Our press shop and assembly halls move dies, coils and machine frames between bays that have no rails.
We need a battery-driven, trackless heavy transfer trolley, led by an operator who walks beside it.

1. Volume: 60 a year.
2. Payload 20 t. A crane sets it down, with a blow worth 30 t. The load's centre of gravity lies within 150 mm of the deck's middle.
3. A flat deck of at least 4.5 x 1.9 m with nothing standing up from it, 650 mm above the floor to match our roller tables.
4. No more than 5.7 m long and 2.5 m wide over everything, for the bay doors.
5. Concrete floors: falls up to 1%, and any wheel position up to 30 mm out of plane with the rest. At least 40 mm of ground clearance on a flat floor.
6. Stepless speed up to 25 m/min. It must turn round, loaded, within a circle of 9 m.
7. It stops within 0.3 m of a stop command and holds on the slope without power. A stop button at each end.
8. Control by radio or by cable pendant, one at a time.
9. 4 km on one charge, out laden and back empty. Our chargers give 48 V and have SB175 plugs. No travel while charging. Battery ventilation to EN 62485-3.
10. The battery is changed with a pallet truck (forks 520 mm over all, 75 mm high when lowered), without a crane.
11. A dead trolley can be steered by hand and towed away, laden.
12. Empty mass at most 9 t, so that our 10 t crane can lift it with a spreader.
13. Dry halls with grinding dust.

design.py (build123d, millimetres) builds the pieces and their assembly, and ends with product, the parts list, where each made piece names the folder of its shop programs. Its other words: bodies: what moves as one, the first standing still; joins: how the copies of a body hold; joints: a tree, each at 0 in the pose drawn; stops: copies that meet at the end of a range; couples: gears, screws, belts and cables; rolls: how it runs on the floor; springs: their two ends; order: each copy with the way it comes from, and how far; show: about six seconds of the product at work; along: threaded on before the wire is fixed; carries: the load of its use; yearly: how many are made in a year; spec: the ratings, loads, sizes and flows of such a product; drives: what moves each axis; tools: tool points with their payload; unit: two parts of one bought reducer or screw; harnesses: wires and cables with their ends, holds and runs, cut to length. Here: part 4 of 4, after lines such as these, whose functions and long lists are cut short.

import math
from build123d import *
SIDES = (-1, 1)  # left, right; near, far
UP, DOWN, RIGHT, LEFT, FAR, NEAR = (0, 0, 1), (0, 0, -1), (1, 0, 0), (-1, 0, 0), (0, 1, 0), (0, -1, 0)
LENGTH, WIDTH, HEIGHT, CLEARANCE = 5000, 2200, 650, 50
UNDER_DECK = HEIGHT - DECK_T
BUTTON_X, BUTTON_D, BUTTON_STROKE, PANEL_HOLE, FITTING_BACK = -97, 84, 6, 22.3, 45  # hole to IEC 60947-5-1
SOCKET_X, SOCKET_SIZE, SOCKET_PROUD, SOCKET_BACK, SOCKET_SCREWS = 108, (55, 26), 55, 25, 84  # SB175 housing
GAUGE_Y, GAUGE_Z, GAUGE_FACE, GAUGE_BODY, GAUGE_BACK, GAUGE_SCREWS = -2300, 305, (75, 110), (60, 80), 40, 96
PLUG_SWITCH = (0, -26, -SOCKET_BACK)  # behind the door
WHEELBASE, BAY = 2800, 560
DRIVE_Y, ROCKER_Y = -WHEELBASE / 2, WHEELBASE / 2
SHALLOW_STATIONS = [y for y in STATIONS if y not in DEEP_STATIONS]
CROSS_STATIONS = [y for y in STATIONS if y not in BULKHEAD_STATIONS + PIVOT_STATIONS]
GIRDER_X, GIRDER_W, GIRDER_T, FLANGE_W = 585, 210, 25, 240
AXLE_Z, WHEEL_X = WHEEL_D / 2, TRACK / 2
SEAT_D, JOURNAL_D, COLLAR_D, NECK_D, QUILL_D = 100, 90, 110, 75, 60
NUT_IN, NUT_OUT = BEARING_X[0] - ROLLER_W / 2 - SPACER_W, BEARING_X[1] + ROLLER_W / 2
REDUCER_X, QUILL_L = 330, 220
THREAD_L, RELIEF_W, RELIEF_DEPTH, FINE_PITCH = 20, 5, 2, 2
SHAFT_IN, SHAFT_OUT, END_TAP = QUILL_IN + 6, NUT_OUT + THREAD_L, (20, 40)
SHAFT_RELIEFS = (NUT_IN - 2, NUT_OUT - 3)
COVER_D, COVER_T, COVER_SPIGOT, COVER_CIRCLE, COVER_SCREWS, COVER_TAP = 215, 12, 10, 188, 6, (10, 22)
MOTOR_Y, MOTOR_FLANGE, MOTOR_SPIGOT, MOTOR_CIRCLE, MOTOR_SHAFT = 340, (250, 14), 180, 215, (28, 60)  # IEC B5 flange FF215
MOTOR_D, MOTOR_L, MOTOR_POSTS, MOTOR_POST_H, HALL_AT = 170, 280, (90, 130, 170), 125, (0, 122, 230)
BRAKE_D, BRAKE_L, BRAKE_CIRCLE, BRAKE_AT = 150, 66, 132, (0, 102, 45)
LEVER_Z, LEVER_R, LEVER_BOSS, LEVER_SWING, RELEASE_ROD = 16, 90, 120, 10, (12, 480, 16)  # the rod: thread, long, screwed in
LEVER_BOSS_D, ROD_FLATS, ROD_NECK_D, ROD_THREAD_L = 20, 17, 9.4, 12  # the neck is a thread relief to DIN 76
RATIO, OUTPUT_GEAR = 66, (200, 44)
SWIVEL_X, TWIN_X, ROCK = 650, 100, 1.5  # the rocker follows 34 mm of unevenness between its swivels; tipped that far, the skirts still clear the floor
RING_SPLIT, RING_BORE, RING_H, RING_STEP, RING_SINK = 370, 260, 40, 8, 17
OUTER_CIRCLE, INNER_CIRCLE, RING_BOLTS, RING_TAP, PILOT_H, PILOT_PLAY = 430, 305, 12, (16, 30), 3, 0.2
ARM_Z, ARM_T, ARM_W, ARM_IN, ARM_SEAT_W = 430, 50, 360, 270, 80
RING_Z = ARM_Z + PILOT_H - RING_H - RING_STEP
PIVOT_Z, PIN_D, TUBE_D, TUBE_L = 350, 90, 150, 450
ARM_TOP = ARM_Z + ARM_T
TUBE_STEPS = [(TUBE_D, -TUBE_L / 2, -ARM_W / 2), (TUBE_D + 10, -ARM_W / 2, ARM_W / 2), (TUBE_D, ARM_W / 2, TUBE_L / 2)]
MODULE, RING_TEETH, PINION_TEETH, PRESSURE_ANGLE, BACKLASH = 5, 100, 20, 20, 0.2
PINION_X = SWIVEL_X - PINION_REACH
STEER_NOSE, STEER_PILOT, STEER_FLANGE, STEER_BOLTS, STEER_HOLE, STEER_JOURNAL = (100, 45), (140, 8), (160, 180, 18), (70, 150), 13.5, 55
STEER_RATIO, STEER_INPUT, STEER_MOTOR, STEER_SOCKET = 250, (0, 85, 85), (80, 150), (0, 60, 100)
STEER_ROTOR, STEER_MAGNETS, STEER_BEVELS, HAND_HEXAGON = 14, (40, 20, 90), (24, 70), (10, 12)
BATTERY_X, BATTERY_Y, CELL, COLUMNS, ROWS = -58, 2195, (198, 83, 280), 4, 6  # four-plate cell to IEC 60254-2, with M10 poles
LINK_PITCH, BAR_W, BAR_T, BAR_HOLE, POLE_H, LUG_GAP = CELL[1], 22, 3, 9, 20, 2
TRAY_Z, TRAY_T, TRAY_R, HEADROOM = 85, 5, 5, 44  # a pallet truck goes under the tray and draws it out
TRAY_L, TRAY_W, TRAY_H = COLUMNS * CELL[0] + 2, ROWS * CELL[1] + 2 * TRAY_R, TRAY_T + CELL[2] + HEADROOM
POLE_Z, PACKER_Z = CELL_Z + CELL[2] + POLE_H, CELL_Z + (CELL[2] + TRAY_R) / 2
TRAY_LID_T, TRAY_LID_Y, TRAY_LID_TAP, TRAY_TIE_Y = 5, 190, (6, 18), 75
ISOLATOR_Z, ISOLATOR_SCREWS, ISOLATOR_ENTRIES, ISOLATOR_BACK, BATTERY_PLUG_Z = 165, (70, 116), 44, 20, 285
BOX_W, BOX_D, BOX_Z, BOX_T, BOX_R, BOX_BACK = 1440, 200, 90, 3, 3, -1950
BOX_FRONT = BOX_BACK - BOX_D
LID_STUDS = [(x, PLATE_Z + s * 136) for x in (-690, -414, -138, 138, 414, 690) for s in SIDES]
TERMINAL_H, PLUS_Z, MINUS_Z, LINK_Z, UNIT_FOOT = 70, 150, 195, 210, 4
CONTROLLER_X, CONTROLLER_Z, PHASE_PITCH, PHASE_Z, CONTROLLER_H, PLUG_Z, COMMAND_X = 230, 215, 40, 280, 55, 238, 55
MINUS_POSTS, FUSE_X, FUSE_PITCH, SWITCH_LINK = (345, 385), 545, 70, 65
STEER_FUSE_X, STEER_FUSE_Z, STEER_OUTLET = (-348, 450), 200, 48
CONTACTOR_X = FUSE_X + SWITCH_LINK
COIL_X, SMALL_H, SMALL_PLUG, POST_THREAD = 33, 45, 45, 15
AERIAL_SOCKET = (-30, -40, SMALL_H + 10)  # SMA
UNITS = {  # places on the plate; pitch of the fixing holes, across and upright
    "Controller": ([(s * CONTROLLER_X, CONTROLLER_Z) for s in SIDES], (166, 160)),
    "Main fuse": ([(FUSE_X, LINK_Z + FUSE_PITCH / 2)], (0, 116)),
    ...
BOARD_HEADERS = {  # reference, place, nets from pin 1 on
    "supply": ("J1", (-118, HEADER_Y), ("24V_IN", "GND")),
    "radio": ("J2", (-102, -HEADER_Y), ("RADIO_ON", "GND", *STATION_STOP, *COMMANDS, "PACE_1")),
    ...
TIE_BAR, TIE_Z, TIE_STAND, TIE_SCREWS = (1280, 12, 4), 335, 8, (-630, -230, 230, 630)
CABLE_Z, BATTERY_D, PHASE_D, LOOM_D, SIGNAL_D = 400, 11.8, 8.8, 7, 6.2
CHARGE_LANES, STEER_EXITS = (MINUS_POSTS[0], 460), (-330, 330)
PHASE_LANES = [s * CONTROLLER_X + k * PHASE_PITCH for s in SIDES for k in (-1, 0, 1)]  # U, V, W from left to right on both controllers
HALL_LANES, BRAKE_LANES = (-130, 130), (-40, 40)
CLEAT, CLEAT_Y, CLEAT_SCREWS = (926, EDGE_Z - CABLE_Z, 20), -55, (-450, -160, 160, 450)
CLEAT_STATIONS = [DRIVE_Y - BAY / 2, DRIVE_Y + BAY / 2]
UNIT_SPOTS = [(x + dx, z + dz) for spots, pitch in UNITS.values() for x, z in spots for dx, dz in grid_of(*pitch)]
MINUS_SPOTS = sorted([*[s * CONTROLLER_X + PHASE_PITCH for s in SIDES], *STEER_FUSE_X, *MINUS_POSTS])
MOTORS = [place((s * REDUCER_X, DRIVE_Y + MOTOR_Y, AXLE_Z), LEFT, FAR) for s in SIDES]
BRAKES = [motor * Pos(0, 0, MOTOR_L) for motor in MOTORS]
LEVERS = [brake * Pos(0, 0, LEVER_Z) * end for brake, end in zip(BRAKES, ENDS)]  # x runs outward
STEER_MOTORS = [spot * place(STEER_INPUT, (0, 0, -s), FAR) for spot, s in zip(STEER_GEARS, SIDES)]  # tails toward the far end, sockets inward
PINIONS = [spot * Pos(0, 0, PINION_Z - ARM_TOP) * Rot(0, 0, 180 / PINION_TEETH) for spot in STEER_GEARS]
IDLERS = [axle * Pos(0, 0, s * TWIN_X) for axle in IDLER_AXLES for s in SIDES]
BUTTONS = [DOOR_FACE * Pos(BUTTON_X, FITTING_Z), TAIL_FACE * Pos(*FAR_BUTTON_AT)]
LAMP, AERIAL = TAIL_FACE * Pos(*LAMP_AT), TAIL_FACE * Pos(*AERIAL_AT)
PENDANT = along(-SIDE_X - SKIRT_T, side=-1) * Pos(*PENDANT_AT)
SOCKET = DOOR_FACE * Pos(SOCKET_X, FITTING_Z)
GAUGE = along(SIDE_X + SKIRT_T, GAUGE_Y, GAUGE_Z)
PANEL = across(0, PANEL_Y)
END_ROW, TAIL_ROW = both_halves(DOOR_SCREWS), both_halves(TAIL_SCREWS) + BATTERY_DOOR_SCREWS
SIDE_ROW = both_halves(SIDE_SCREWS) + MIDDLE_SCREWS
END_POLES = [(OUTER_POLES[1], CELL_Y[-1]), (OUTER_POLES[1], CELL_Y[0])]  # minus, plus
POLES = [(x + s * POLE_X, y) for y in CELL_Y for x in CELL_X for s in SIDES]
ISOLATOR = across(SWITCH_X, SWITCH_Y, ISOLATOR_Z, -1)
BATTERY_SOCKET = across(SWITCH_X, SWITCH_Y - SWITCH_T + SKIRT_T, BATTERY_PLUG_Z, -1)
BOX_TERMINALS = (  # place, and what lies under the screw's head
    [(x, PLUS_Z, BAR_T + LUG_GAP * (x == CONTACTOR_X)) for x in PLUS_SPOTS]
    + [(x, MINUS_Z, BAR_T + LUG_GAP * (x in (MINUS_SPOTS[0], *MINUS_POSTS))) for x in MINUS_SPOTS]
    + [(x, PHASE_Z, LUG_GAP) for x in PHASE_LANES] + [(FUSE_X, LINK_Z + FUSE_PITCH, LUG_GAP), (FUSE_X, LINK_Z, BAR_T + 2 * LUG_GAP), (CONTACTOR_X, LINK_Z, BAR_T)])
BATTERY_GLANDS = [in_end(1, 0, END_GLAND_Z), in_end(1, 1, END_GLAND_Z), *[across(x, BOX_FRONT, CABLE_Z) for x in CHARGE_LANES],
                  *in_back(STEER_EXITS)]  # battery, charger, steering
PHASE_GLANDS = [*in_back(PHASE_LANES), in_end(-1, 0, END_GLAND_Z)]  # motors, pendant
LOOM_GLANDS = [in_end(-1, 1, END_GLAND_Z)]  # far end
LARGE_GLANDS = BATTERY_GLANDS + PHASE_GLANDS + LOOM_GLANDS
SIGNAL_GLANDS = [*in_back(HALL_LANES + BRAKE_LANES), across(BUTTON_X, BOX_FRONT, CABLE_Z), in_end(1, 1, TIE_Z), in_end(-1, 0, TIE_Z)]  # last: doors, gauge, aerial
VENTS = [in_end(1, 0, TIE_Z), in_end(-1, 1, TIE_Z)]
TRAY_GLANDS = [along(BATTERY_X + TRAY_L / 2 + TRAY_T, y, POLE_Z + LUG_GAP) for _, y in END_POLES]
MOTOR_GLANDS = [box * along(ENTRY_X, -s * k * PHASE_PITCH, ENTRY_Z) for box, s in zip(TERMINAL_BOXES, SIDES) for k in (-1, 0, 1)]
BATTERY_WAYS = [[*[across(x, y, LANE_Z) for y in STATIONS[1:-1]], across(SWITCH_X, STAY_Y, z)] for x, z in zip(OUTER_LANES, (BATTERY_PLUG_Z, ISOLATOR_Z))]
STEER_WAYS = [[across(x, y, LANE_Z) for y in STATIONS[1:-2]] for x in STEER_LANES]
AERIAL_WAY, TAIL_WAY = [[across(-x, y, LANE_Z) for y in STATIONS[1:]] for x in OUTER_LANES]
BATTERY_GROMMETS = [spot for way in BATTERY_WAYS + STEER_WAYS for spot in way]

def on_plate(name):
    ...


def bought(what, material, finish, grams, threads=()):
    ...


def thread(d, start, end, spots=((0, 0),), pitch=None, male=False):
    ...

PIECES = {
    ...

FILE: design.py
    "Battery grommet": bought("grommet for a 25 hole and a 12 cable", "rubber EPDM", "black rubber", 13),
    "Signal grommet": bought("grommet for a 25 hole and a 6 cable", "rubber EPDM", "black rubber", 15),
    "Loom grommet": bought("grommet for a 25 hole and a 7 cable", "rubber EPDM", "black rubber", 14),
}
PIECES["Release rod"]["threads"] = thread(RELEASE_ROD[0], 0, ROD_THREAD_L, male=True)
PIECES["Drive shaft"]["threads"] = (thread(JOURNAL_D, NUT_IN - THREAD_L, SHAFT_RELIEFS[0], pitch=FINE_PITCH, male=True)
                                    + thread(JOURNAL_D, SHAFT_OUT, SHAFT_RELIEFS[1] + RELIEF_W, pitch=FINE_PITCH, male=True)
                                    + thread(END_TAP[0], SHAFT_IN, SHAFT_IN + END_TAP[1]))


# ======== Bodies, joins and joints

def some(name, *numbers):
    return [f"{name}-{n}" for n in numbers]


def batch(name, count, k=1):
    """The k-th set of so many copies."""
    return some(name, *range((k - 1) * count + 1, k * count + 1))


def each(k, *names):
    return [f"{name}-{k}" for name in names]


def joined(how, first, *others):
    return [[first, other, how] for other in others]


HANDS = {1: "left", 2: "right"}
IDLER_NAMES = {1: "left outer idler", 2: "left inner idler", 3: "right inner idler", 4: "right outer idler"}
STOP_NAMES = {1: "near stop button", 2: "far stop button"}
END_BEAMS = ["End beam-1", "Vented beam-1"]
CROSS_MEMBERS = [*some("Cross web", 1, 2, 3), "Bulkhead-1", "Cross web-4", "Bulkhead-2", *batch("Pivot beam", 2), "Cross web-5"]

BODIES = {"frame": ["Deck plate-1"],
          "rocker": ["Rocker tube-1", "Grease nipple-5", *batch("Rocker arm", 2), *batch("Rocker web", 2), *batch("Pivot bush", 2),
                     *batch("Slewing ring inner", 2), *batch("Ring bolt", 2 * RING_BOLTS), *batch("Steering bolt", 8),
                     *[copy for k in HANDS for copy in each(k, "Pivot shim", "Spring guide", "Steering gear", "Steering motor")]]}
JOINTS = [{"name": "rocker", "type": "hinge", "on": "frame", "moves": "rocker", "at": [0, ROCKER_Y, PIVOT_Z], "axis": FAR, "range": [-ROCK, ROCK], "holds_by": "load"}]

# All welds are MAG fillet or butt welds.
# Lip seals and torque bushes are sold oversize for their bores; they are drawn as fitted
JOINS = joined("weld", "Deck plate-1", *batch("Side rim", 2), *batch("End rim", 2), *batch("Girder web", 4), *CROSS_MEMBERS, *batch("Stringer", 7))
for k, pair in enumerate([p for p in zip(CROSS_MEMBERS, CROSS_MEMBERS[1:]) if p[0] != "Pivot beam-1"], 1):
    JOINS += joined("weld", f"Stringer-{k}", *pair)
for k, y in enumerate(CROSS_STATIONS, 1):
    JOINS += joined("weld", f"Cross flange-{k}", f"Cross web-{k}")
    if y in SHALLOW_STATIONS:
        JOINS += joined("weld", f"Cross flange-{k}", *batch("Tail flange" if y > ROCKER_Y else "Girder flange", 2))
for k, beyond in enumerate(("Bulkhead-2", "Cross web-5"), 1):
    for knee in batch("Pivot knee", 2, k):
        JOINS += joined("weld", knee, "Deck plate-1", f"Pivot beam-{k}", beyond)

for k, s in enumerate(SIDES, 1):
    hand, (inner_web, outer_web), shallow = HANDS[k], batch("Girder web", 2, k), batch("Outrigger", 6, k)
    outriggers = shallow[:3] + batch("Gusset", 3, k) + shallow[3:]
    stringers = batch("Stringer", 7, k + 1)
    for web, *pair in zip([stringers[0], f"Pad web-{k}", *stringers[1:]], outriggers, outriggers[1:]):
        JOINS += joined("weld", web, *pair)
    ribs = batch("Girder rib", 6, k) + batch("Belly rib", 3, k)
    JOINS += [
        *joined("weld", inner_web, *CROSS_MEMBERS, *ribs, *each(k, "Girder flange", "Saddle flange", "Tail flange"), *END_BEAMS, *batch("Tow bar", 2, k)),
        *joined("weld", outer_web, *outriggers, *each(k, "Girder flange", "Saddle flange", "Tail flange"), *END_BEAMS, *batch("Tow bar", 2, k)),
        *joined("weld", f"Side rim-{k}", *batch("End rim", 2), *each(k, "Side beam", "Pad web"), *stringers),
        *joined("weld", "Deck plate-1", *outriggers, *stringers, *ribs, f"Spring seat-{k}"),
        *joined("weld", f"Side beam-{k}", *outriggers, *batch("Corner post", 2, k), *batch("Skirt post", 2, k), *batch("Lifting eye", 2, k),
                *batch("Lifting rib", 2, k)),
        *joined("weld", END_BEAMS[k - 1], f"End rim-{k}", *some("Corner post", k, k + 2)),
        *joined("weld", f"End rim-{k}", *some("Corner post", k, k + 2)),
        *joined("weld", f"End rail-{k}", "Skirt post-5", f"Corner post-{2 * k - 1}"),
        *joined("weld", *each(k, "Tail rail", "Tail post"), f"Corner post-{2 * k}"),
        *joined("weld", *each(k, "Tray runner", "Tail flange", "Tail post"), inner_web),
        *joined("weld", f"Tail post-{k}", inner_web),
        *joined("weld", f"Middle rail-{k}", *batch("Skirt post", 2, k)),
        *joined("weld", f"Girder flange-{k}", f"Drive pad-{2 * k - 1}", f"Box hanger-{k}"),
        *joined("weld", f"Drive pad-{2 * k}", *each(k, "Pad web", "Side beam"), *outriggers[1:3]),
        *joined("weld", "Cross flange-3", *batch("Torque lug", 2, k)),
        *joined("weld", f"Saddle flange-{k}", *batch("Rocker stop", 2, k), *ribs[3:5]),
        *joined("weld", *each(k, "Pivot beam", "Pivot boss")),
        *joined("weld", f"Rocker web-{k}", "Rocker tube-1", *batch("Rocker arm", 2)),
        *joined("weld", *each(k, "Fork plate", "Fork leg")),
        *joined("press", *each(k, "Idler axle", "Fork leg")),
        *joined("weld", "Battery tray-1", *each(k, "Tray end", "Tray bearer")),
        *joined("weld", f"Box end-{k}", "Box shell-1", "Box front-1"),
        *joined("overmould", *each(k, "Drive tread", "Drive core")),
        *joined("press", f"Drive shaft-{k}", f"Drive core-{k}", *batch("Roller bearing inner", 2, k)),
        *joined("press", *each(k, "Torque bush", "Reducer case")),
        *joined("press", *each(k, "Brake disc", "Motor rotor")),  # it floats on a keyed hub that a circlip holds
        *joined("press", f"Pivot bush-{k}", "Rocker tube-1")]
    BODIES[f"{hand} wheel"] = [*each(k, "Drive shaft", "Drive core", "Drive tread", "Wheel key", "Reducer key", "Reducer output", "End washer", "End bolt"),
                               *batch("Shaft spacer", 2, k), *batch("Shaft nut", 2, k), *batch("Roller bearing inner", 2, k)]
    BODIES[f"{hand} rotor"] = each(k, "Motor rotor", "Reducer input", "Brake disc")
    BODIES[f"{hand} fork"] = [*each(k, "Fork plate", "Fork leg", "Slewing ring outer", "Idler axle"), *batch("Axle nut", 2, k),
                              *batch("Fork screw", RING_BOLTS, k), *batch("Cone spacer", 2, k), *batch("End spacer", 2, k), f"End spacer-{4 + k}",
                              *batch("Taper bearing cone", 4, k)]
    BODIES[f"{hand} pinion"] = each(k, "Steering shaft", "Steering pinion", "Pinion washer", "Pinion bolt")
    BODIES[f"{hand} steering rotor"] = each(k, "Steering rotor")
    BODIES[f"{hand} brake release"] = each(k, "Brake lever", "Release rod")
    JOINTS += [
        {"name": f"{hand} wheel", "type": "hinge", "on": "frame", "moves": f"{hand} wheel", "at": [s * WHEEL_X, DRIVE_Y, AXLE_Z], "axis": RIGHT},
        {"name": f"{hand} rotor", "type": "hinge", "on": "frame", "moves": f"{hand} rotor", "at": [s * REDUCER_X, DRIVE_Y + MOTOR_Y, AXLE_Z], "axis": FAR},
        {"name": f"{hand} swivel", "type": "hinge", "on": "rocker", "moves": f"{hand} fork", "at": [s * SWIVEL_X, ROCKER_Y, RING_Z + RING_H / 2], "axis": UP,
         "range": [-180, 180]},
        {"name": f"{hand} pinion", "type": "hinge", "on": "rocker", "moves": f"{hand} pinion", "at": PINIONS[k - 1].position, "axis": UP},
        {"name": f"{hand} steering rotor", "type": "hinge", "on": "rocker", "moves": f"{hand} steering rotor", "at": STEER_MOTORS[k - 1].position, "axis": FAR},
        {"name": f"{hand} brake release", "type": "hinge", "on": "frame", "moves": f"{hand} brake release", "at": LEVERS[k - 1].position, "axis": (0, 0, -s),
         "range": [0, LEVER_SWING], "holds_by": each(k, "Brake lever", "Brake body")}]

for k, name in IDLER_NAMES.items():
    JOINS += [*joined("weld", *each(k, "Side rail", "Corner post", "Skirt post")),
              *joined("overmould", *each(k, "Idler tread", "Idler core")),
              *joined("press", f"Idler core-{k}", *batch("Taper bearing cup", 2, k), *batch("Idler seal", 2, k))]
    BODIES[name] = [*each(k, "Idler core", "Idler tread"), *batch("Taper bearing cup", 2, k), *batch("Idler seal", 2, k)]
    JOINTS.append({"name": name, "type": "hinge", "on": f"{HANDS[(k + 1) // 2]} fork", "moves": name, "at": IDLERS[k - 1].position, "axis": RIGHT})

for k, name in STOP_NAMES.items():
    BODIES[name] = [f"Stop button-{k}"]
    JOINTS.append({"name": name, "type": "slide", "on": "frame", "moves": name, "at": BUTTONS[k - 1].position, "axis": (FAR, NEAR)[k - 1],
                   "range": [0, BUTTON_STROKE], "holds_by": each(k, "Stop button", "Stop switch")})

JOINS += [["Box shell-1", "Box front-1", "weld"], ["Name plate-1", "End beam-1", "glue"], ["Name plate-2", "Socket door-1", "glue"],
          ["Name plate-3", "Gauge skirt-1", "glue"],
          ["Lid gasket-1", "Box front-1", "glue"], *[[*each(k, "Clamp pad", "Clamp bar"), "glue"] for k in range(1, COLUMNS + 1)],
          ["End beam-1", "Skirt post-5", "weld"], *joined("weld", "Tray runner-2", "Runner stay-1", "Switch plate-1"),
          *joined("press", "Box front-1", *batch("Lid stud", len(LID_STUDS))), *[[*each(k, "Drive seal", "Seal cover"), "press"] for k in range(1, 7)]]

STOPS = [{"joint": "rocker", "at": -s * ROCK, "between": [f"Rocker arm-{k}", f"Rocker stop-{2 * k}"]} for k, s in enumerate(SIDES, 1)]
STOPS += [{"joint": name, "at": at, "between": each(k, "Stop button", "Stop switch")} for k, name in STOP_NAMES.items() for at in (0, BUTTON_STROKE)]


# ======== Order of assembly

def put(what, way=None, travel=60):
    return {"put": [what] if isinstance(what, str) else what, **({"from": way, "travel": travel} if way else {})}


def led_in(what, *path):
    """Its moves are given from its place outward."""
    return {**put(what), "path": path}


def group(name, steps, way, travel):
    """Built aside, then put in as one."""
    return [{"group": name, "steps": steps}, put(f"@{name}", way, travel)]


def frame_steps():
    """The frame is welded upside down on its deck."""
    return [
        put("Deck plate-1"), put(batch("Side rim", 2) + batch("Spring seat", 2), DOWN), put(batch("End rim", 2), DOWN), put(some("Girder web", 1, 3), DOWN),
        put(CROSS_MEMBERS, DOWN, 520), put(batch("Stringer", 7), DOWN, 520), put("Pivot boss-1", FAR), put("Pivot boss-2", NEAR),
        put(batch("Pivot knee", 4) + batch("Girder rib", 12) + batch("Belly rib", 6), DOWN, 520), put(some("Girder web", 2, 4), DOWN, 520),
        put(batch("Outrigger", 12) + batch("Gusset", 6), DOWN, 520), put(batch("Stringer", 7, 2) + batch("Stringer", 7, 3), DOWN, 520),
        *group("left edge", [put("Side beam-1"), put(batch("Lifting rib", 2), RIGHT, 100)], LEFT, 120),
        *group("right edge", [put("Side beam-2"), put(batch("Lifting rib", 2, 2), LEFT, 100)], RIGHT, 120),
        put(batch("Tow bar", 2), LEFT, 240), put(batch("Tow bar", 2, 2), RIGHT, 240),
        put(batch("Pad web", 2), DOWN, 220), put("End beam-1", NEAR, 120), put("Vented beam-1", FAR, 120),
        put(batch("Saddle flange", 2), DOWN, 150), put(batch("Rocker stop", 4), DOWN, 150),
        put(batch("Girder flange", 2) + batch("Tail flange", 2), DOWN, 150), put(some("Cross flange", 1, 2, 3, 4, 5), DOWN, 400),
        put(batch("Drive pad", 4) + batch("Torque lug", 4) + batch("Box hanger", 2), DOWN), put(batch("Corner post", 4) + batch("Skirt post", 5), DOWN, 220),
        put(batch("Lifting eye", 4) + batch("Tray runner", 2), DOWN, 100), put(["Runner stay-1", "Switch plate-1"], LEFT, 200), put(batch("Tail post", 2), DOWN),
        put(batch("End rail", 2) + batch("Tail rail", 2) + batch("Side rail", 4) + batch("Middle rail", 2), DOWN)]


def sealed_cover(n, screws, way, travel=60):
    return [put(f"Seal cover-{n}", way, travel), put(f"Drive seal-{n}", way, travel), put(batch("Cover screw", COVER_SCREWS, screws), way)]


def drive_steps(k):
    """Collar and spacers enter each seal from its back, so that no lip is turned under."""
    hand, (out, back), inner, outer = HANDS[k], ((LEFT, RIGHT), (RIGHT, LEFT))[k - 1], 2 * k - 1, 2 * k
    return [
        put(f"Drive shaft-{k}"), put(f"Wheel key-{k}", UP),
        *group(f"{hand} drive wheel", [put(f"Drive core-{k}"), {"put": [f"Drive tread-{k}"], "in_place": "poured"}], out, 400),
        *group(f"{hand} locating bearing", [
            put(f"Bearing housing-{outer}"), *sealed_cover(3 * k, 4 * k - 1, back), put(f"Shaft spacer-{outer}", out, 120), put(f"Locating ring-{inner}", out, 80),
            put(each(outer, "Roller bearing inner", "Roller bearing outer"), out, 80), put(f"Locating ring-{outer}", out)], out, 120),
        put(f"Shaft nut-{outer}", out), put(f"Blind cover-{k}", out), put(batch("Cover screw", COVER_SCREWS, 4 * k), out),
        *group(f"{hand} floating bearing", [
            put(f"Bearing housing-{inner}"), *sealed_cover(3 * k - 1, 4 * k - 2, out),
            put(each(inner, "Roller bearing inner", "Roller bearing outer"), back, 80)], back, 480),
        put(f"Shaft spacer-{inner}", back, 400), *sealed_cover(3 * k - 2, 4 * k - 3, back, 400),
        put(f"Shaft nut-{inner}", back, 360), put(batch("Grease nipple", 2, k), NEAR), put(f"Reducer key-{k}", UP),
        put(each(k, "Reducer case", "Reducer output", "Reducer input"), back, 250), put(f"Torque bush-{k}", back),
        put(f"End washer-{k}", back), put(f"End bolt-{k}", back),
        put(each(k, "Motor stator", "Motor rotor", "Terminal box"), FAR, 80), put(batch("Motor bolt", 4, k), FAR),
        put(each(k, "Brake body", "Brake disc", "Brake lever", "Brake switch"), FAR, 80), put(batch("Brake screw", 3, k), FAR, 100), put(f"Release rod-{k}", out),
        put(batch("Phase screw", 3, k), UP), put(some("Phase gland", *[len(PHASE_GLANDS) + 3 * k - n for n in range(3)]), back), put(batch("Foot shim", 2, k), UP)]


def idler_steps(k):
    bearing = [each(n, "Taper bearing cone", "Taper bearing cup") for n in (2 * k - 1, 2 * k)]
    return [put(f"Idler core-{k}"), {"put": [f"Idler tread-{k}"], "in_place": "poured"}, put(bearing[0], LEFT),
            put(f"Cone spacer-{k}", RIGHT, 100), put(bearing[1], RIGHT),
            put(f"Idler seal-{2 * k - 1}", LEFT), put(f"Idler seal-{2 * k}", RIGHT), put(f"End spacer-{k}", (RIGHT, LEFT)[k % 2])]


def swivel_steps(k):
    """Ring, fork and wheels go on from below and from the sides, and come off that way with the rocker in the frame."""
    left, right = 2 * k - 1, 2 * k
    return [put(each(k, "Slewing ring inner", "Slewing ring outer"), DOWN), put(batch("Ring bolt", RING_BOLTS, k), DOWN, 80),
            *group(f"{HANDS[k]} fork unit", [put(f"Fork plate-{k}"), put(f"Fork leg-{k}", DOWN), put(f"Idler axle-{k}", LEFT, 240)], DOWN, 60),
            put(batch("Fork screw", RING_BOLTS, k), DOWN, 80), put(f"End spacer-{4 + k}", RIGHT, 170),
            *group(IDLER_NAMES[left], idler_steps(left), LEFT, 160), put(f"Axle nut-{left}", LEFT),
            *group(IDLER_NAMES[right], idler_steps(right), RIGHT, 160), put(f"Axle nut-{right}", RIGHT),
            *[put(copy, UP) for copy in each(k, "Spring guide", "Rocker spring")]]


def steering_steps(k):
    """Fitted and changed from below, with the rocker in the frame: lifted off its pilot, slid inward, and lowered between the rocker's webs."""
    name, inward = f"{HANDS[k]} steering unit", -SIDES[k - 1] * (PINION_X - (ARM_IN + TUBE_STEPS[1][0] / 2) / 2)
    overhang = (STEER_INPUT[1] + STEER_MOTOR[1] + HAND_HEXAGON[1] - STEER_FLANGE[1] / 2) / 2
    return [{"group": name, "steps": [put(each(k, "Steering gear", "Steering motor", "Steering shaft", "Steering rotor")),
                                      *[put(copy, DOWN) for copy in each(k, "Steering pinion", "Pinion washer", "Pinion bolt")]]},
            led_in(f"@{name}", (0, 0, STEER_PILOT[1] + 2), (inward, 0, 0), (0, -overhang, 0), (0, 0, -HEIGHT)), put(batch("Steering bolt", 4, k), DOWN, 100)]


def rocker_steps():
    return [put("Rocker web-1"), put(["Rocker tube-1", *batch("Rocker arm", 2)], FAR), put("Rocker web-2", FAR),
            *[put(copy, way, 120) for k, way in ((1, NEAR), (2, FAR)) for copy in each(k, "Pivot shim", "Pivot bush")], put("Grease nipple-5", DOWN),
            *swivel_steps(1), *swivel_steps(2)]


def battery_steps():
    cells, glands, nuts = ROWS * COLUMNS, len(BATTERY_GLANDS), len(LARGE_GLANDS)
    return [put("Battery tray-1"), put("Tray end-1", LEFT), put("Tray end-2", RIGHT), put(batch("Tray bearer", 2), DOWN),
            *[put(cell, UP, 340) for cell in batch("Cell", cells)], put(batch("Cell packer", 2), UP, 340),
            put(some("Battery gland", glands + 1, glands + 2), RIGHT), led_in(some("Large gland nut", nuts + 1, nuts + 2), (-15, 0, 0), (0, 0, 60)),
            put(batch("Clamp pad", COLUMNS), UP), put(batch("Clamp bar", COLUMNS), UP),
            put(batch("Clamp screw", COLUMNS), NEAR), put(batch("Clamp screw", COLUMNS, 2), FAR),
            put(["Battery fuse-1", *batch("Cell connector", cells - 2)], UP), put(batch("Pole screw", 2 * cells), UP),
            put("Tray lid-1", UP), put(batch("Tray lid screw", 2 * COLUMNS), UP)]


def gland_steps(way):
    """The glands in one wall of the control box, and their nuts, which come in through its front."""
    def facing(name, places):
        return [f"{name}-{n}" for n, spot in enumerate(places, 1) if Plane(spot).z_dir == Vector(way)]

    glands = (facing("Battery gland", BATTERY_GLANDS) + facing("Phase gland", PHASE_GLANDS) + facing("Loom gland", LOOM_GLANDS)
              + facing("Signal gland", SIGNAL_GLANDS) + facing("Box vent", VENTS))
    nuts = facing("Large gland nut", LARGE_GLANDS) + facing("Small gland nut", SIGNAL_GLANDS + VENTS)
    return [put(glands, way), led_in(nuts, [-40 * v for v in way], (0, 0, -100), (0, -200, 0))]


def box_steps():
    units = [f"{name}-{k + 1}" for name, (spots, _) in UNITS.items() for k in range(len(spots))]
    return [
        put("Box shell-1"), put("Box end-1", LEFT), put("Box end-2", RIGHT),
        *group("studded front", [put("Box front-1"), put(batch("Lid stud", len(LID_STUDS)), FAR)], NEAR, 60),
        put("Mounting plate-1", NEAR, 220), put(batch("Plate screw", 4), FAR),
        *[step for way in (FAR, NEAR, LEFT, RIGHT) for step in gland_steps(way)],
        put(units + batch("Board spacer", 6) + batch("Tie spacer", 4), NEAR, 200), put(batch("Unit screw", len(UNIT_SPOTS)), NEAR, 200),
        put(["Control board-1", "Tie bar-1"], NEAR, 200), put(batch("Board screw", 6) + batch("Tie screw", 4), NEAR, 200),
        put(["Plus bar-1", "Minus bar-1", "Switch link-1"], NEAR, 150), put(batch("Terminal screw", len(BOX_TERMINALS)), NEAR, 150)]

def skirt_steps():
    steps = [
        *group("near left door", [put("Button door-1"), put(each(1, "Stop switch", "Stop button"), NEAR), put("Panel nut-1", FAR)], NEAR, 80),
        *group("near right door", [put("Socket door-1"), put("Charge socket-1", FAR, 80), put(batch("Panel screw", 2), NEAR)], NEAR, 80),
        *group("far left door", [put("Lamp door-1"), put(["Warning lamp-1", "Aerial-1"], FAR), put(each(2, "Stop switch", "Stop button"), FAR),
                                 put(some("Panel nut", 2, 3, 4), NEAR)], FAR, 80),
        put(["Tail door-1", "Battery door-1"], FAR),
        *group("gauge panel", [put("Gauge skirt-1"), put("Battery gauge-1", RIGHT), put(batch("Panel screw", 2, 2), LEFT)], RIGHT, 80),
        *group("pendant panel", [put("Pendant skirt-1"), put("Pendant socket-1", LEFT), put("Panel nut-5", RIGHT)], LEFT, 80),
        put(["Side skirt-1", "Middle skirt-1"], LEFT), put(["Side skirt-2", "Middle skirt-2"], RIGHT)]
    first = 1
    for way, row in ((NEAR, END_ROW), (FAR, TAIL_ROW), (LEFT, SIDE_ROW), (RIGHT, SIDE_ROW)):
        steps += [put(some(name, *range(first, first + len(row))), way) for name in ("Skirt washer", "Skirt screw")]
        first += len(row)
    return steps + [put(batch("Name plate", 2), NEAR), put("Name plate-3", RIGHT)]


# Once welded and painted, the frame stands upright on trestles, and the units are lifted in from below.
# Its own weight closes the rocker's springs for the pin. The battery slides in from the far end.
ORDER = [
    *frame_steps(),
    put(batch("Signal grommet", len(AERIAL_WAY)) + batch("Loom grommet", len(TAIL_WAY)) + batch("Battery grommet", len(BATTERY_GROMMETS)), NEAR, 40),
    led_in("Battery socket-1", (0, -80, 0), (-250, 0, 0), (0, 0, -400)), put(batch("Panel screw", 2, 3), FAR),
    put("Isolator-1", FAR, 250), put(batch("Isolator screw", 4), FAR, 250),
    *[step for k in HANDS for step in group(f"{HANDS[k]} drive unit", drive_steps(k), DOWN, 450)],
    put(batch("Foot washer", 16), DOWN), put(batch("Foot bolt", 16), DOWN, 100),
    put("Torque bolt-1", RIGHT, 120), put("Torque nut-1", LEFT, 40), put("Torque bolt-2", LEFT, 120), put("Torque nut-2", RIGHT, 40),
    *group("rocker unit", rocker_steps(), DOWN, 600), put("Pivot pin-1", FAR, 650), led_in("Keeper plate-1", (0, 0, 15), (0, 60, 0), (0, 0, -400)), put(batch("Keeper bolt", 2), FAR),
    *steering_steps(1), *steering_steps(2),
    *group("control box", box_steps(), DOWN, 400), put(batch("Hanger bolt", 4), NEAR, 220),
    *[step for k in (1, 3) for step in (put(f"Cable cleat-{k}", DOWN), led_in(f"Cable cleat-{k + 1}", (0, 0, -15), (0, -400, 0), (0, 0, -400)))],
    put(batch("Cleat washer", 8), DOWN), put(batch("Cleat screw", 8), DOWN, 100),
    *[led_in(f"Terminal lid-{k}", (0, 0, 15), (-s * 250, 0, 0), (0, 0, -400)) for k, s in enumerate(SIDES, 1)],
    *[led_in(batch("Terminal lid screw", 2, k), (0, 0, 65), (-s * 250, 0, 0), (0, 0, -450)) for k, s in enumerate(SIDES, 1)],
    *group("battery", battery_steps(), FAR, 600), put(batch("Bearer bolt", 2), UP, 40),
    led_in("Lid gasket-1", (0, -40, 0), (0, 0, -400)), put(batch("Lid spacer", len(LID_STUDS)), NEAR),
    led_in("Box lid-1", (0, -40, 0), (0, 0, -400)), put(batch("Lid nut", len(LID_STUDS)), NEAR),
    *skirt_steps()]


# ======== Wiring
#
# 48 V traction: battery, 180 Ah, with a fuse of 200 A under its lid -> battery plug -> isolator in the far door -> main fuse 125 A -> contactor
#   -> plus bar -> both controllers; back by the minus bar. 102 A, 50 mm2. Neither pole is joined to the frame.
# 48 V steering: plus and minus bars -> a fuse of 25 A for each servo. 18 A, 4 mm2.
# 48 V charging: charge socket -> between main fuse and contactor, and minus block; dead with the isolator off. 36 A, 50 mm2.
# 48 V control: main fuse -> control fuse 7.5 A -> gauge and key switch -> converter. 2.5 A.
# Precharge: key switch -> 47 ohm and diode -> plus bar. 1 A at first; the board waits 3 s before it closes the contactor.
# 24 V control: converter, 8 A -> board J1 and its fuse of 6.3 A. 4.8 A. Every feed leaves the board through a quick fuse of its own: stop chain 0.25 A,
#   radio or pendant 0.5 A, lamp 0.5 A, the drives' enables 0.25 A and logic 1 A, contactor coil 1 A, each brake 2.5 A.
# Wheel motors: one controller each, set to 2.2 kW; three phases of 25 mm2 (51 A, 146 A for a minute in the tightest turn) and a screened Hall cable.
#   J3 and J8 give logic supply, enable, speed and direction, and read back ready and speed pulses.
# Steering servos, with their encoders: one screened cable each for power and for logic supply, enable and RS-485 from J11 and J12.
# Brakes, 1.7 A each, and their release switches: J6 and J7. Contactor coil, 0.5 A, and mirror contact: J9. Warning lamp: J13.
# Radio receiver: J2, and a coax to its aerial. Pendant socket: J14; taking its cap (J15) off cuts the receiver's supply, so one station commands at a time.
#   Commands, direction, ready, pulses and the mirror contact are 24 V when on, and pass optocouplers.
# Stop chain, two channels, A from +24V and B to GND: near button and charger's plug switch (J5), far button (J4), and the stop of radio or
#   pendant; A passes both brakes' release switches first, so the cart can't start with a brake latched open.
#   Each channel holds a relay; both in series make SAFE, which feeds the contactor coil, both brakes and all four drives' enables.

RED, BLACK = "50 mm2 flex red", "50 mm2 flex black"
TRUNK_TIES = [(-530, 8), (-390, 9), (-290, 9.5), (-205, 9.5), (-122, 8), (-88, 7.5), (-52, 6.5), (-2, 5.5), (22, 5), (66, 5), (92, 6), (125, 7),
              (250, 7), (380, 5.5), (500, 5.5), (575, 5.5)]  # x, and the bundle's middle above the tie bar
TO_CLEAT, A_BAY = 212, BAY + 6  # free lengths
THREADED = {"fitted_in_place": True}


def point_in(frame, *at):
    return (frame * Pos(*at)).position


def end_on(copy, by, at, out, **words):
    return {"on": copy, "by": by, "at": at, "out": out, **words}


def box_lug(x, z, out=UP, layer=1):
    n, under = next((n, under) for n, (*at, under) in enumerate(BOX_TERMINALS, 1) if at == [x, z])
    return end_on(f"Terminal screw-{n}", "ring M8", point_in(PANEL, x, z, TERMINAL_H + under - layer * LUG_GAP), out, row=NEAR)


def socket_tail(copy, frame, side, out):
    return end_on(copy, "lead", point_in(frame, side * 13, 0, -SOCKET_BACK), out)


def isolator_end(side):
    return end_on("Isolator-1", "screw", point_in(ISOLATOR, side * ISOLATOR_ENTRIES / 2, 0, -ISOLATOR_BACK), NEAR)


def box_plug(name, columns, x, y, height, k=1, **words):
    return end_on(f"{name}-{k}", f"Mini-Fit 2x{columns}", point_in(on_plate(name)[k - 1], x, y, height), NEAR, row=RIGHT, after="Cable cleat-4", **words)


def fitting_plug(copy, by, frame, out):
    return end_on(copy, by, point_in(frame, 0, 0, -FITTING_BACK), out, **THREADED)


def hold(copy, at, way=FAR):
    return {"by": copy, "at": at, "along": way}


def in_gland(name, places, n, way=FAR):
    return hold(f"{name} gland-{n}", point_in(places[n - 1], 0, 0, 10), way)


def in_grommets(name, way, before=0):
    return {f"{name.lower()}{n}": hold(f"{name} grommet-{n}", spot.position) for n, spot in enumerate(way, before + 1)}


def in_cleats(x, tag="cleat"):
    return {f"{tag}{k}": hold(f"Cable cleat-{k}", (x, y + CLEAT_Y, CABLE_Z)) for k, y in enumerate(CLEAT_STATIONS, 1)}


def run(stops, lengths):
    """Ends and holds in turn, with the free length from each to the next; a list gives it with the points that it is led by."""
    return [word for stop, length in zip(stops, lengths) for word in (stop, *(length if isinstance(length, list) else [length]))] + [stops[-1]]


def lead(name, start, holds, finish, lengths, after="Cable cleat-2", cover=None, **content):
    """One cable from end to end, through its holds."""
    via = run(["a", *holds, "b"], lengths)
    return {"name": name, "after": after, "ends": {"a": start, "b": finish}, "holds": holds, "runs": [{"via": via, "cover": cover} if cover else via], **content}


def battery_lead(n, sign, start, finish, size, lengths):
    """From the control box along the right side, through the outriggers, to the battery's socket or the isolator."""
    way, (in_box, to_lane, to_stay, last) = BATTERY_WAYS[n - 1], lengths
    holds = {"gland": in_gland("Battery", BATTERY_GLANDS, n, RIGHT), **in_grommets("Battery", way, (n - 1) * len(way))}
    return lead(f"Battery {sign}", start, holds, finish, [in_box, to_lane, *[A_BAY] * (len(way) - 2), to_stay, last],
                wires=[[("B-", "B+")[n - 1], "a.1", "b.1", size, 102]])


def battery_tails():
    """The battery's own leads, from its end poles through two glands to its plug."""
    ends = {sign: end_on(f"Pole screw-{POLES.index(pole) + 1}", "ring M10", (*pole, POLE_Z), RIGHT, row=UP) for sign, pole in zip(("minus", "plus"), END_POLES)}
    ends["plug"] = end_on("Battery socket-1", "SB175", point_in(BATTERY_SOCKET, 0, 0, SOCKET_PROUD), FAR, row=RIGHT, after="Bearer bolt-1", **THREADED)
    holds = {f"gland{n}": in_gland("Battery", BATTERY_GLANDS + TRAY_GLANDS, len(BATTERY_GLANDS) + n, RIGHT) for n in (1, 2)}
    holds["tie"] = {"tie": "Tray end-2", "at": (BATTERY_X + TRAY_L / 2 + TRAY_T + BATTERY_D / 2, BATTERY_Y + TRAY_TIE_Y, POLE_Z + LUG_GAP), "along": FAR}
    return {"name": "Battery tails", "after": "Pole screw-1", "ends": ends, "holds": holds,
            "runs": [["minus", 47, "gland1", 200, "plug"], ["plus", 47, "gland2", 330, "tie", 290, "plug"]],
            "wires": [["CELLS+", "plus.1", "plug.1", RED, 102], ["B-", "minus.1", "plug.2", BLACK, 102]]}


def charge_lead(n, sign, start, net, size, lengths):
    finish = socket_tail("Charge socket-1", SOCKET, SIDES[n - 1], FAR)
    return lead(f"Charge {sign}", start, {"gland": in_gland("Battery", BATTERY_GLANDS, n + 2)}, finish, lengths, wires=[[net, "a.1", "b.1", size, 36]])


def motor_leads(k):
    hand, leads = HANDS[k].capitalize(), []
    for n, (phase, z, last) in enumerate(zip("UVW", MOTOR_POSTS, ((270, 310, 355), (275, 310, 350))[k - 1]), 3 * k - 2):
        x = PHASE_LANES[n - 1]
        holds = {"gland": in_gland("Phase", PHASE_GLANDS, n), **in_cleats(x), "entry": in_gland("Phase", PHASE_GLANDS + MOTOR_GLANDS, len(PHASE_GLANDS) + n, RIGHT)}
        leads.append(lead(f"{hand} phase {phase}", box_lug(x, PHASE_Z), holds,
                          end_on(f"Motor stator-{k}", "ring M8", point_in(MOTORS[k - 1], 0, MOTOR_POST_H, z), (RIGHT, LEFT)[k - 1], row=UP),
                          [170, TO_CLEAT, A_BAY, last, 60], wires=[[f"{phase}{k}", "a.1", "b.1", "25 mm2 flex orange", 51]]))
    cores = [[f"HALL{k}_{net}", str(pin), str(pin), colour, 0.03]
             for pin, (net, colour) in enumerate((("5V", "brown"), ("A", "white"), ("0V", "blue"), ("B", "black"), ("C", "grey")), 1)]
    return leads + [lead(f"{hand} Hall", box_plug("Controller", 3, 0, PLUG_Z - CONTROLLER_Z, CONTROLLER_H, k, **THREADED),
                         {"gland": in_gland("Signal", SIGNAL_GLANDS, k), **in_cleats(HALL_LANES[k - 1])},
                         end_on(f"Motor stator-{k}", "M12 5", point_in(MOTORS[k - 1], *HALL_AT), UP), [300, TO_CLEAT, A_BAY, 470],
                         cables=[{"kind": "5x0.34 screened cable", "d": 6.1, "from": "a", "to": "b", "cores": cores}])]


def control_loom():
    """All thin wires: a trunk on the tie bar, with branches to the board, the switchgear, brakes, steering and both ends of the cart."""
    ends = {ref: {"board": "Control board-1", "ref": ref, "keyed": "coding pins"} for ref, _, _ in BOARD_HEADERS.values()}
    ends.update(
        converter=box_plug("Converter", 2, 0, SMALL_PLUG, SMALL_H), radio=box_plug("Receiver", 6, 0, SMALL_PLUG, SMALL_H),
        fuse=box_plug("Control fuse", 1, 0, 0, SMALL_H, keyed="red housing"), precharge=box_plug("Precharge resistor", 1, 0, 0, SMALL_H, keyed="white housing"),
        coil=box_plug("Contactor", 2, COIL_X, 0, CONTROLLER_H),
        plus=box_lug(FUSE_X, LINK_Z, (0.6, 0, 0.8)), bus=box_lug(CONTACTOR_X, PLUS_Z, RIGHT), minus=box_lug(MINUS_SPOTS[0], MINUS_Z, LEFT),
        gauge=end_on("Battery gauge-1", "Mini-Fit 2x2", point_in(GAUGE, 0, 0, -GAUGE_BACK), LEFT, row=FAR, **THREADED),
        charger=end_on("Charge socket-1", "M12 4", point_in(SOCKET, *PLUG_SWITCH), FAR, keyed="B-coded", **THREADED),
        near=fitting_plug("Stop switch-1", "M12 4", BUTTONS[0], FAR), far=fitting_plug("Stop switch-2", "M12 4", BUTTONS[1], NEAR),
        lamp=fitting_plug("Warning lamp-1", "M8 3", LAMP, NEAR), pendant=fitting_plug("Pendant socket-1", "M23 16", PENDANT, RIGHT))
    trunk = {f"t{k}": {"tie": "Tie bar-1", "at": point_in(PANEL, x, TIE_Z, TIE_STAND + TIE_BAR[2] + h), "along": RIGHT} for k, (x, h) in enumerate(TRUNK_TIES)}
    tail = {"tail": in_gland("Loom", LOOM_GLANDS, 1, RIGHT), **in_grommets("Loom", TAIL_WAY)}
    holds = {**trunk, **tail, "front": in_gland("Signal", SIGNAL_GLANDS, 5), "side": in_gland("Signal", SIGNAL_GLANDS, 6, RIGHT),
             "station": in_gland("Phase", PHASE_GLANDS, 7, RIGHT), "doors": {"at": (BUTTON_X, BOX_FRONT - 70, CABLE_Z), "along": FAR}}
    runs = [run([*trunk], [round((b[0] - a[0]) * 1.025) for a, b in zip(TRUNK_TIES, TRUNK_TIES[1:])]),
            ["converter", 115, "t0"], ["radio", 125, "t1"], ["minus", 215, "t1"], ["drive1", 160, "t4"], ["J1", 65, "t4"], ["J15", 115, "t4"],
            ["J11", 65, "t4"], ["J3", 70, "t5"], ["J4", 65, "t6"], ["J13", 75, "t6"], ["J5", 70, "t7"], ["J6", 62, "t8"], ["J7", 68, "t9"], ["J8", 72, "t10"],
            ["J12", 72, "t11"], ["J9", 66, "t11"], ["drive2", 155, "t12"], ["plus", 175, "t15"], ["fuse", 100, "t15"], ["precharge", 125, "t15"],
            ["precharge", 150, "bus"]]
    tied = [["J2", 178, "t3"], ["J14", 160, "t3"], ["coil", 240, "t15"]]
    last = [*tail][-1]
    sleeved = [run(["t0", *tail], [220, 450, *[A_BAY] * (len(TAIL_WAY) - 1)]), [last, 450, "far"], [last, 540, "lamp"],  # doors and skirts come off on their leads
               ["t6", 230, "front", 61, "doors"], ["doors", 420, "near"], ["doors", 520, "charger"], ["t15", 165, "side", 660, "gauge"],
               ["t0", 245, "station", 560, "pendant"]]
    wires = [["SWITCHED", "plus.1", "fuse.1", "1 mm2 red", 2.5], ["FUSED", "fuse.2", "gauge.1", "1 mm2 red", 2.5], ["KEY", "gauge.3", "converter.1", "1 mm2 brown", 2.5],
             ["KEY", "gauge.4", "precharge.1", "1 mm2 brown", 1], ["PRECHARGE", "precharge.2", "bus.1", "1 mm2 red", 1],
             ["B-", "minus.1", "converter.2", "1 mm2 black", 2.5], ["B-", "minus.1", "gauge.2", "1 mm2 black", 0.1],
             ["24V_IN", "converter.3", "J1.1", "1 mm2 blue", 4.8], ["GND", "converter.4", "J1.2", "1 mm2 white", 4.8],
             ["STOP_A0", "near.2", "charger.1", "0.75 mm2 blue", 0.03], ["STOP_B0", "near.4", "charger.3", "0.75 mm2 blue", 0.03]]
    targets = {"radio": ("radio", "0.5", 0.15), "pendant": ("pendant", "0.5", 0.15), "far stop": ("far", "0.75", 0.03),
               "lamp": (["lamp.1", "lamp.3"], "0.5", 0.15),  # M8 to IEC 61076-2-104: plus on 1, minus on 3
               "near stop": (["near.1", "charger.2", "near.3", "charger.4"], "0.75", 0.03), "contactor": ("coil", "0.75", 0.5),
               "pendant cap": (["pendant.13", "pendant.14"], "0.5", 0.15)}
    cables = []
    for k, hand in HANDS.items():
        ends[f"drive{k}"] = box_plug("Controller", 4, COMMAND_X, PLUG_Z - CONTROLLER_Z, CONTROLLER_H, k)
        ends[f"brake{k}"] = end_on(f"Brake body-{k}", "M12 4", point_in(BRAKES[k - 1], *BRAKE_AT), UP, keyed=f"label {hand}", **THREADED)
        way = {f"{hand}_gland": in_gland("Signal", SIGNAL_GLANDS, k + 2), **in_cleats(BRAKE_LANES[k - 1], hand)}
        holds.update(way)
        sleeved.append(run([("t7", "t9")[k - 1], *way, f"brake{k}"], [105, TO_CLEAT, A_BAY, 600]))

        feed, jacket, servo = f"feed{k}", f"jacket{k}", f"servo{k}"
        ends[feed] = end_on(f"Steering fuse-{k}", "Powerpole 2", point_in(on_plate("Steering fuse")[k - 1], 0, STEER_OUTLET, CONTROLLER_H), NEAR, row=RIGHT)
        ends[jacket] = {"by": "strip", "at": (STEER_EXITS[k - 1], BOX_BACK - 40, CABLE_Z), "along": FAR}
        ends[servo] = end_on(f"Steering motor-{k}", "M23 8", point_in(STEER_MOTORS[k - 1], *STEER_SOCKET), (RIGHT, LEFT)[k - 1], exit=NEAR,
                             keyed=f"label {hand}", **THREADED)
        way = {f"exit{k}": in_gland("Battery", BATTERY_GLANDS, k + 4), **in_grommets("Battery", STEER_WAYS[k - 1], BATTERY_GROMMETS.index(STEER_WAYS[k - 1][0]))}
        holds.update(way)
        runs += [[feed, (205, 255)[k - 1], jacket], [*(("t2", 95), ("t12", 125))[k - 1], jacket], run([jacket, *way, servo], [50, 370, *[A_BAY] * (len(way) - 2), 495])]
        cores = [[f"STEER{k}+", "1", "1", "red 4 mm2", 18], [f"STEER{k}-", "2", "3", "black 4 mm2", 18]]  # the M23's pin 2 is its earth, and stays empty
        wires += [[net, f"{feed}.{pin}", f"{jacket}.{pin}", f"4 mm2 {colour.split()[0]}", amps] for net, pin, _, colour, amps in cores]
        cores += [[net, str(pin), str(pin + 1), colour, 0.15]
                  for pin, (net, colour) in enumerate(zip(BOARD_HEADERS[f"{hand} steering"][2], ("brown", "white", "grey", "yellow", "green")), 3)]
        cables.append({"kind": "7x0.5 screened servo cable", "d": BATTERY_D, "from": jacket, "to": servo, "cores": cores})
        targets.update({f"{hand} drive": (f"drive{k}", "0.5", 0.15), f"{hand} brake": (f"brake{k}", "0.75", 1.7),
                        f"{hand} steering": ([f"{jacket}.{pin}" for pin in range(3, 8)], "0.5", 0.15)})
    for job, (target, size, amps) in targets.items():
        ref, _, nets = BOARD_HEADERS[job]
        wires += [[net, f"{ref}.{pin}", f"{target}.{pin}" if isinstance(target, str) else target[pin - 1], f"{size} mm2 {'white' if net == 'GND' else 'blue'}", amps]
                  for pin, net in enumerate(nets, 1)]
    return {"name": "Control loom", "after": "Cable cleat-2", "ends": ends, "holds": holds, "wires": wires, "cables": cables,
            "runs": runs + [{"via": via, "cover": cover} for cover, vias in (("ties", tied), ("sleeve", sleeved)) for via in vias]}


HARNESSES = [
    battery_tails(),
    lead("Isolator link", socket_tail("Battery socket-1", BATTERY_SOCKET, 1, NEAR), {}, isolator_end(1), [190], wires=[["CELLS+", "a.1", "b.1", RED, 102]]),
    battery_lead(1, "minus", box_lug(MINUS_POSTS[1], MINUS_Z), socket_tail("Battery socket-1", BATTERY_SOCKET, -1, NEAR), BLACK, (450, 525, [775, (770, 1830, 330)], 305)),
    battery_lead(2, "plus", box_lug(FUSE_X, LINK_Z + FUSE_PITCH), isolator_end(-1), RED, (245, 450, [790, (720, 1790, 280)], 310)),
    charge_lead(1, "minus", box_lug(MINUS_POSTS[0], MINUS_Z), "B-", BLACK, [260, 660]),
    charge_lead(2, "plus", box_lug(FUSE_X, LINK_Z, (-0.6, 0, 0.8), 2), "SWITCHED", RED, [265, 730]),
    *motor_leads(1), *motor_leads(2), control_loom(),
    lead("Aerial lead", end_on("Receiver-1", "SMA", point_in(on_plate("Receiver")[0], *AERIAL_SOCKET), NEAR, **THREADED),
         {"gland": in_gland("Signal", SIGNAL_GLANDS, 7, RIGHT), **in_grommets("Signal", AERIAL_WAY)},
         end_on("Aerial-1", "lead", point_in(AERIAL, 0, 0, -14), NEAR), [370, 560, *[A_BAY] * (len(AERIAL_WAY) - 1), 520],
         cables=[{"kind": "coax", "d": 6.1, "from": "a", "to": "b", "amps": 0.01}])]


# ======== Product

TOP_SPEED = 25000 / 60  # mm a second
WHEEL_SPEED = round(math.degrees(TOP_SPEED / AXLE_Z))
STEER_SPEED = 14  # degrees a second: 3000 rpm through 250:1 and 5:1
SPIN_ANGLE = round(math.degrees(math.atan2(WHEELBASE, SWIVEL_X)))  # the swivels' axles then point at the middle of the drive axle
SHOW_ROLL, SHOW_SPIN = 600, 50  # mm; degrees of the drive wheels
IDLER_SPIN = round(SHOW_SPIN * math.hypot(WHEELBASE, SWIVEL_X) / WHEEL_X)

product = {
    "name": "Trackless battery transfer cart, 20 t",
    "yearly": 60,
    "pieces": PIECES,
    "bodies": BODIES,
    "joins": JOINS,
    "joints": JOINTS,
    "stops": STOPS,
    "couples": [{"follows": f"{hand} rotor", "drive": f"{hand} wheel", "ratio": RATIO, "between": each(k, "Reducer input", "Reducer output"), "unit": True}
                for k, hand in HANDS.items()]
    + [{"follows": f"{hand} pinion", "drive": f"{hand} swivel", "ratio": -RING_TEETH / PINION_TEETH, "between": each(k, "Steering pinion", "Slewing ring outer")}
       for k, hand in HANDS.items()]
    + [{"follows": f"{hand} steering rotor", "drive": f"{hand} pinion", "ratio": STEER_RATIO, "between": each(k, "Steering rotor", "Steering shaft"), "unit": True}
       for k, hand in HANDS.items()],
    # Wheels: 14 N m at the motor in travel, where its controller holds it to 2.2 kW, and 40 for two minutes at low speed, through 66:1 at 94%.
    # Swivels: 2.39 N m at the motor, limited to twice that, through 250:1 at 88% and 5:1 at 96%; laden and standing, each scrubs with 1400 N m.
    # They have no trail, so travel doesn't turn them, and their servos need no brake.
    "drives": [{"joint": f"{hand} wheel", "by": each(k, "Motor stator", "Motor rotor"), "rated": 870, "peak": 2480, "speed": WHEEL_SPEED, "brake": True}
               for k, hand in HANDS.items()]
    + [{"joint": f"{hand} swivel", "by": each(k, "Steering motor", "Steering rotor"), "rated": 2500, "peak": 5000, "speed": STEER_SPEED}
       for k, hand in HANDS.items()],
    "springs": [{"copy": f"Rocker spring-{k}", "from": ["rocker", [s * GIRDER_X, ROCKER_Y, ARM_TOP]], "to": ["frame", [s * GIRDER_X, ROCKER_Y, UNDER_DECK]]}
                for k, s in enumerate(SIDES, 1)],
    "rolls": {"along": NEAR, "wheels": [[f"{hand} wheel", f"Drive tread-{k}"] for k, hand in HANDS.items()]
              + [[name, f"Idler tread-{k}"] for k, name in IDLER_NAMES.items()]},
    "tools": [{"on": "Deck plate-1", "at": [0, 0, HEIGHT], "payload_kg": 20000}],
    "carries": [{"on": ["Deck plate-1"], "newtons": 196200}],
    "harnesses": HARNESSES,
    "order": ORDER,
    "show": [
        {"move": {"roll": SHOW_ROLL}, "seconds": 1.5},
        {"move": {"left swivel": -SPIN_ANGLE, "right swivel": SPIN_ANGLE}, "seconds": SPIN_ANGLE / STEER_SPEED},
        {"move": {"left wheel": -SHOW_SPIN, "right wheel": SHOW_SPIN, **{name: SIDES[k > 2] * IDLER_SPIN for k, name in IDLER_NAMES.items()}}, "seconds": 1.9},
        {"move": {"near stop button": BUTTON_STROKE}, "seconds": 0.3}],
    "spec": {"size": [None, None, HEIGHT], "grams": 7900000, "volts": 48, "watts": 4400,
             "loads": [{"on": "Deck plate-1", "newtons": 294300, "way": DOWN}]},  # the impact rating of 30 t
}
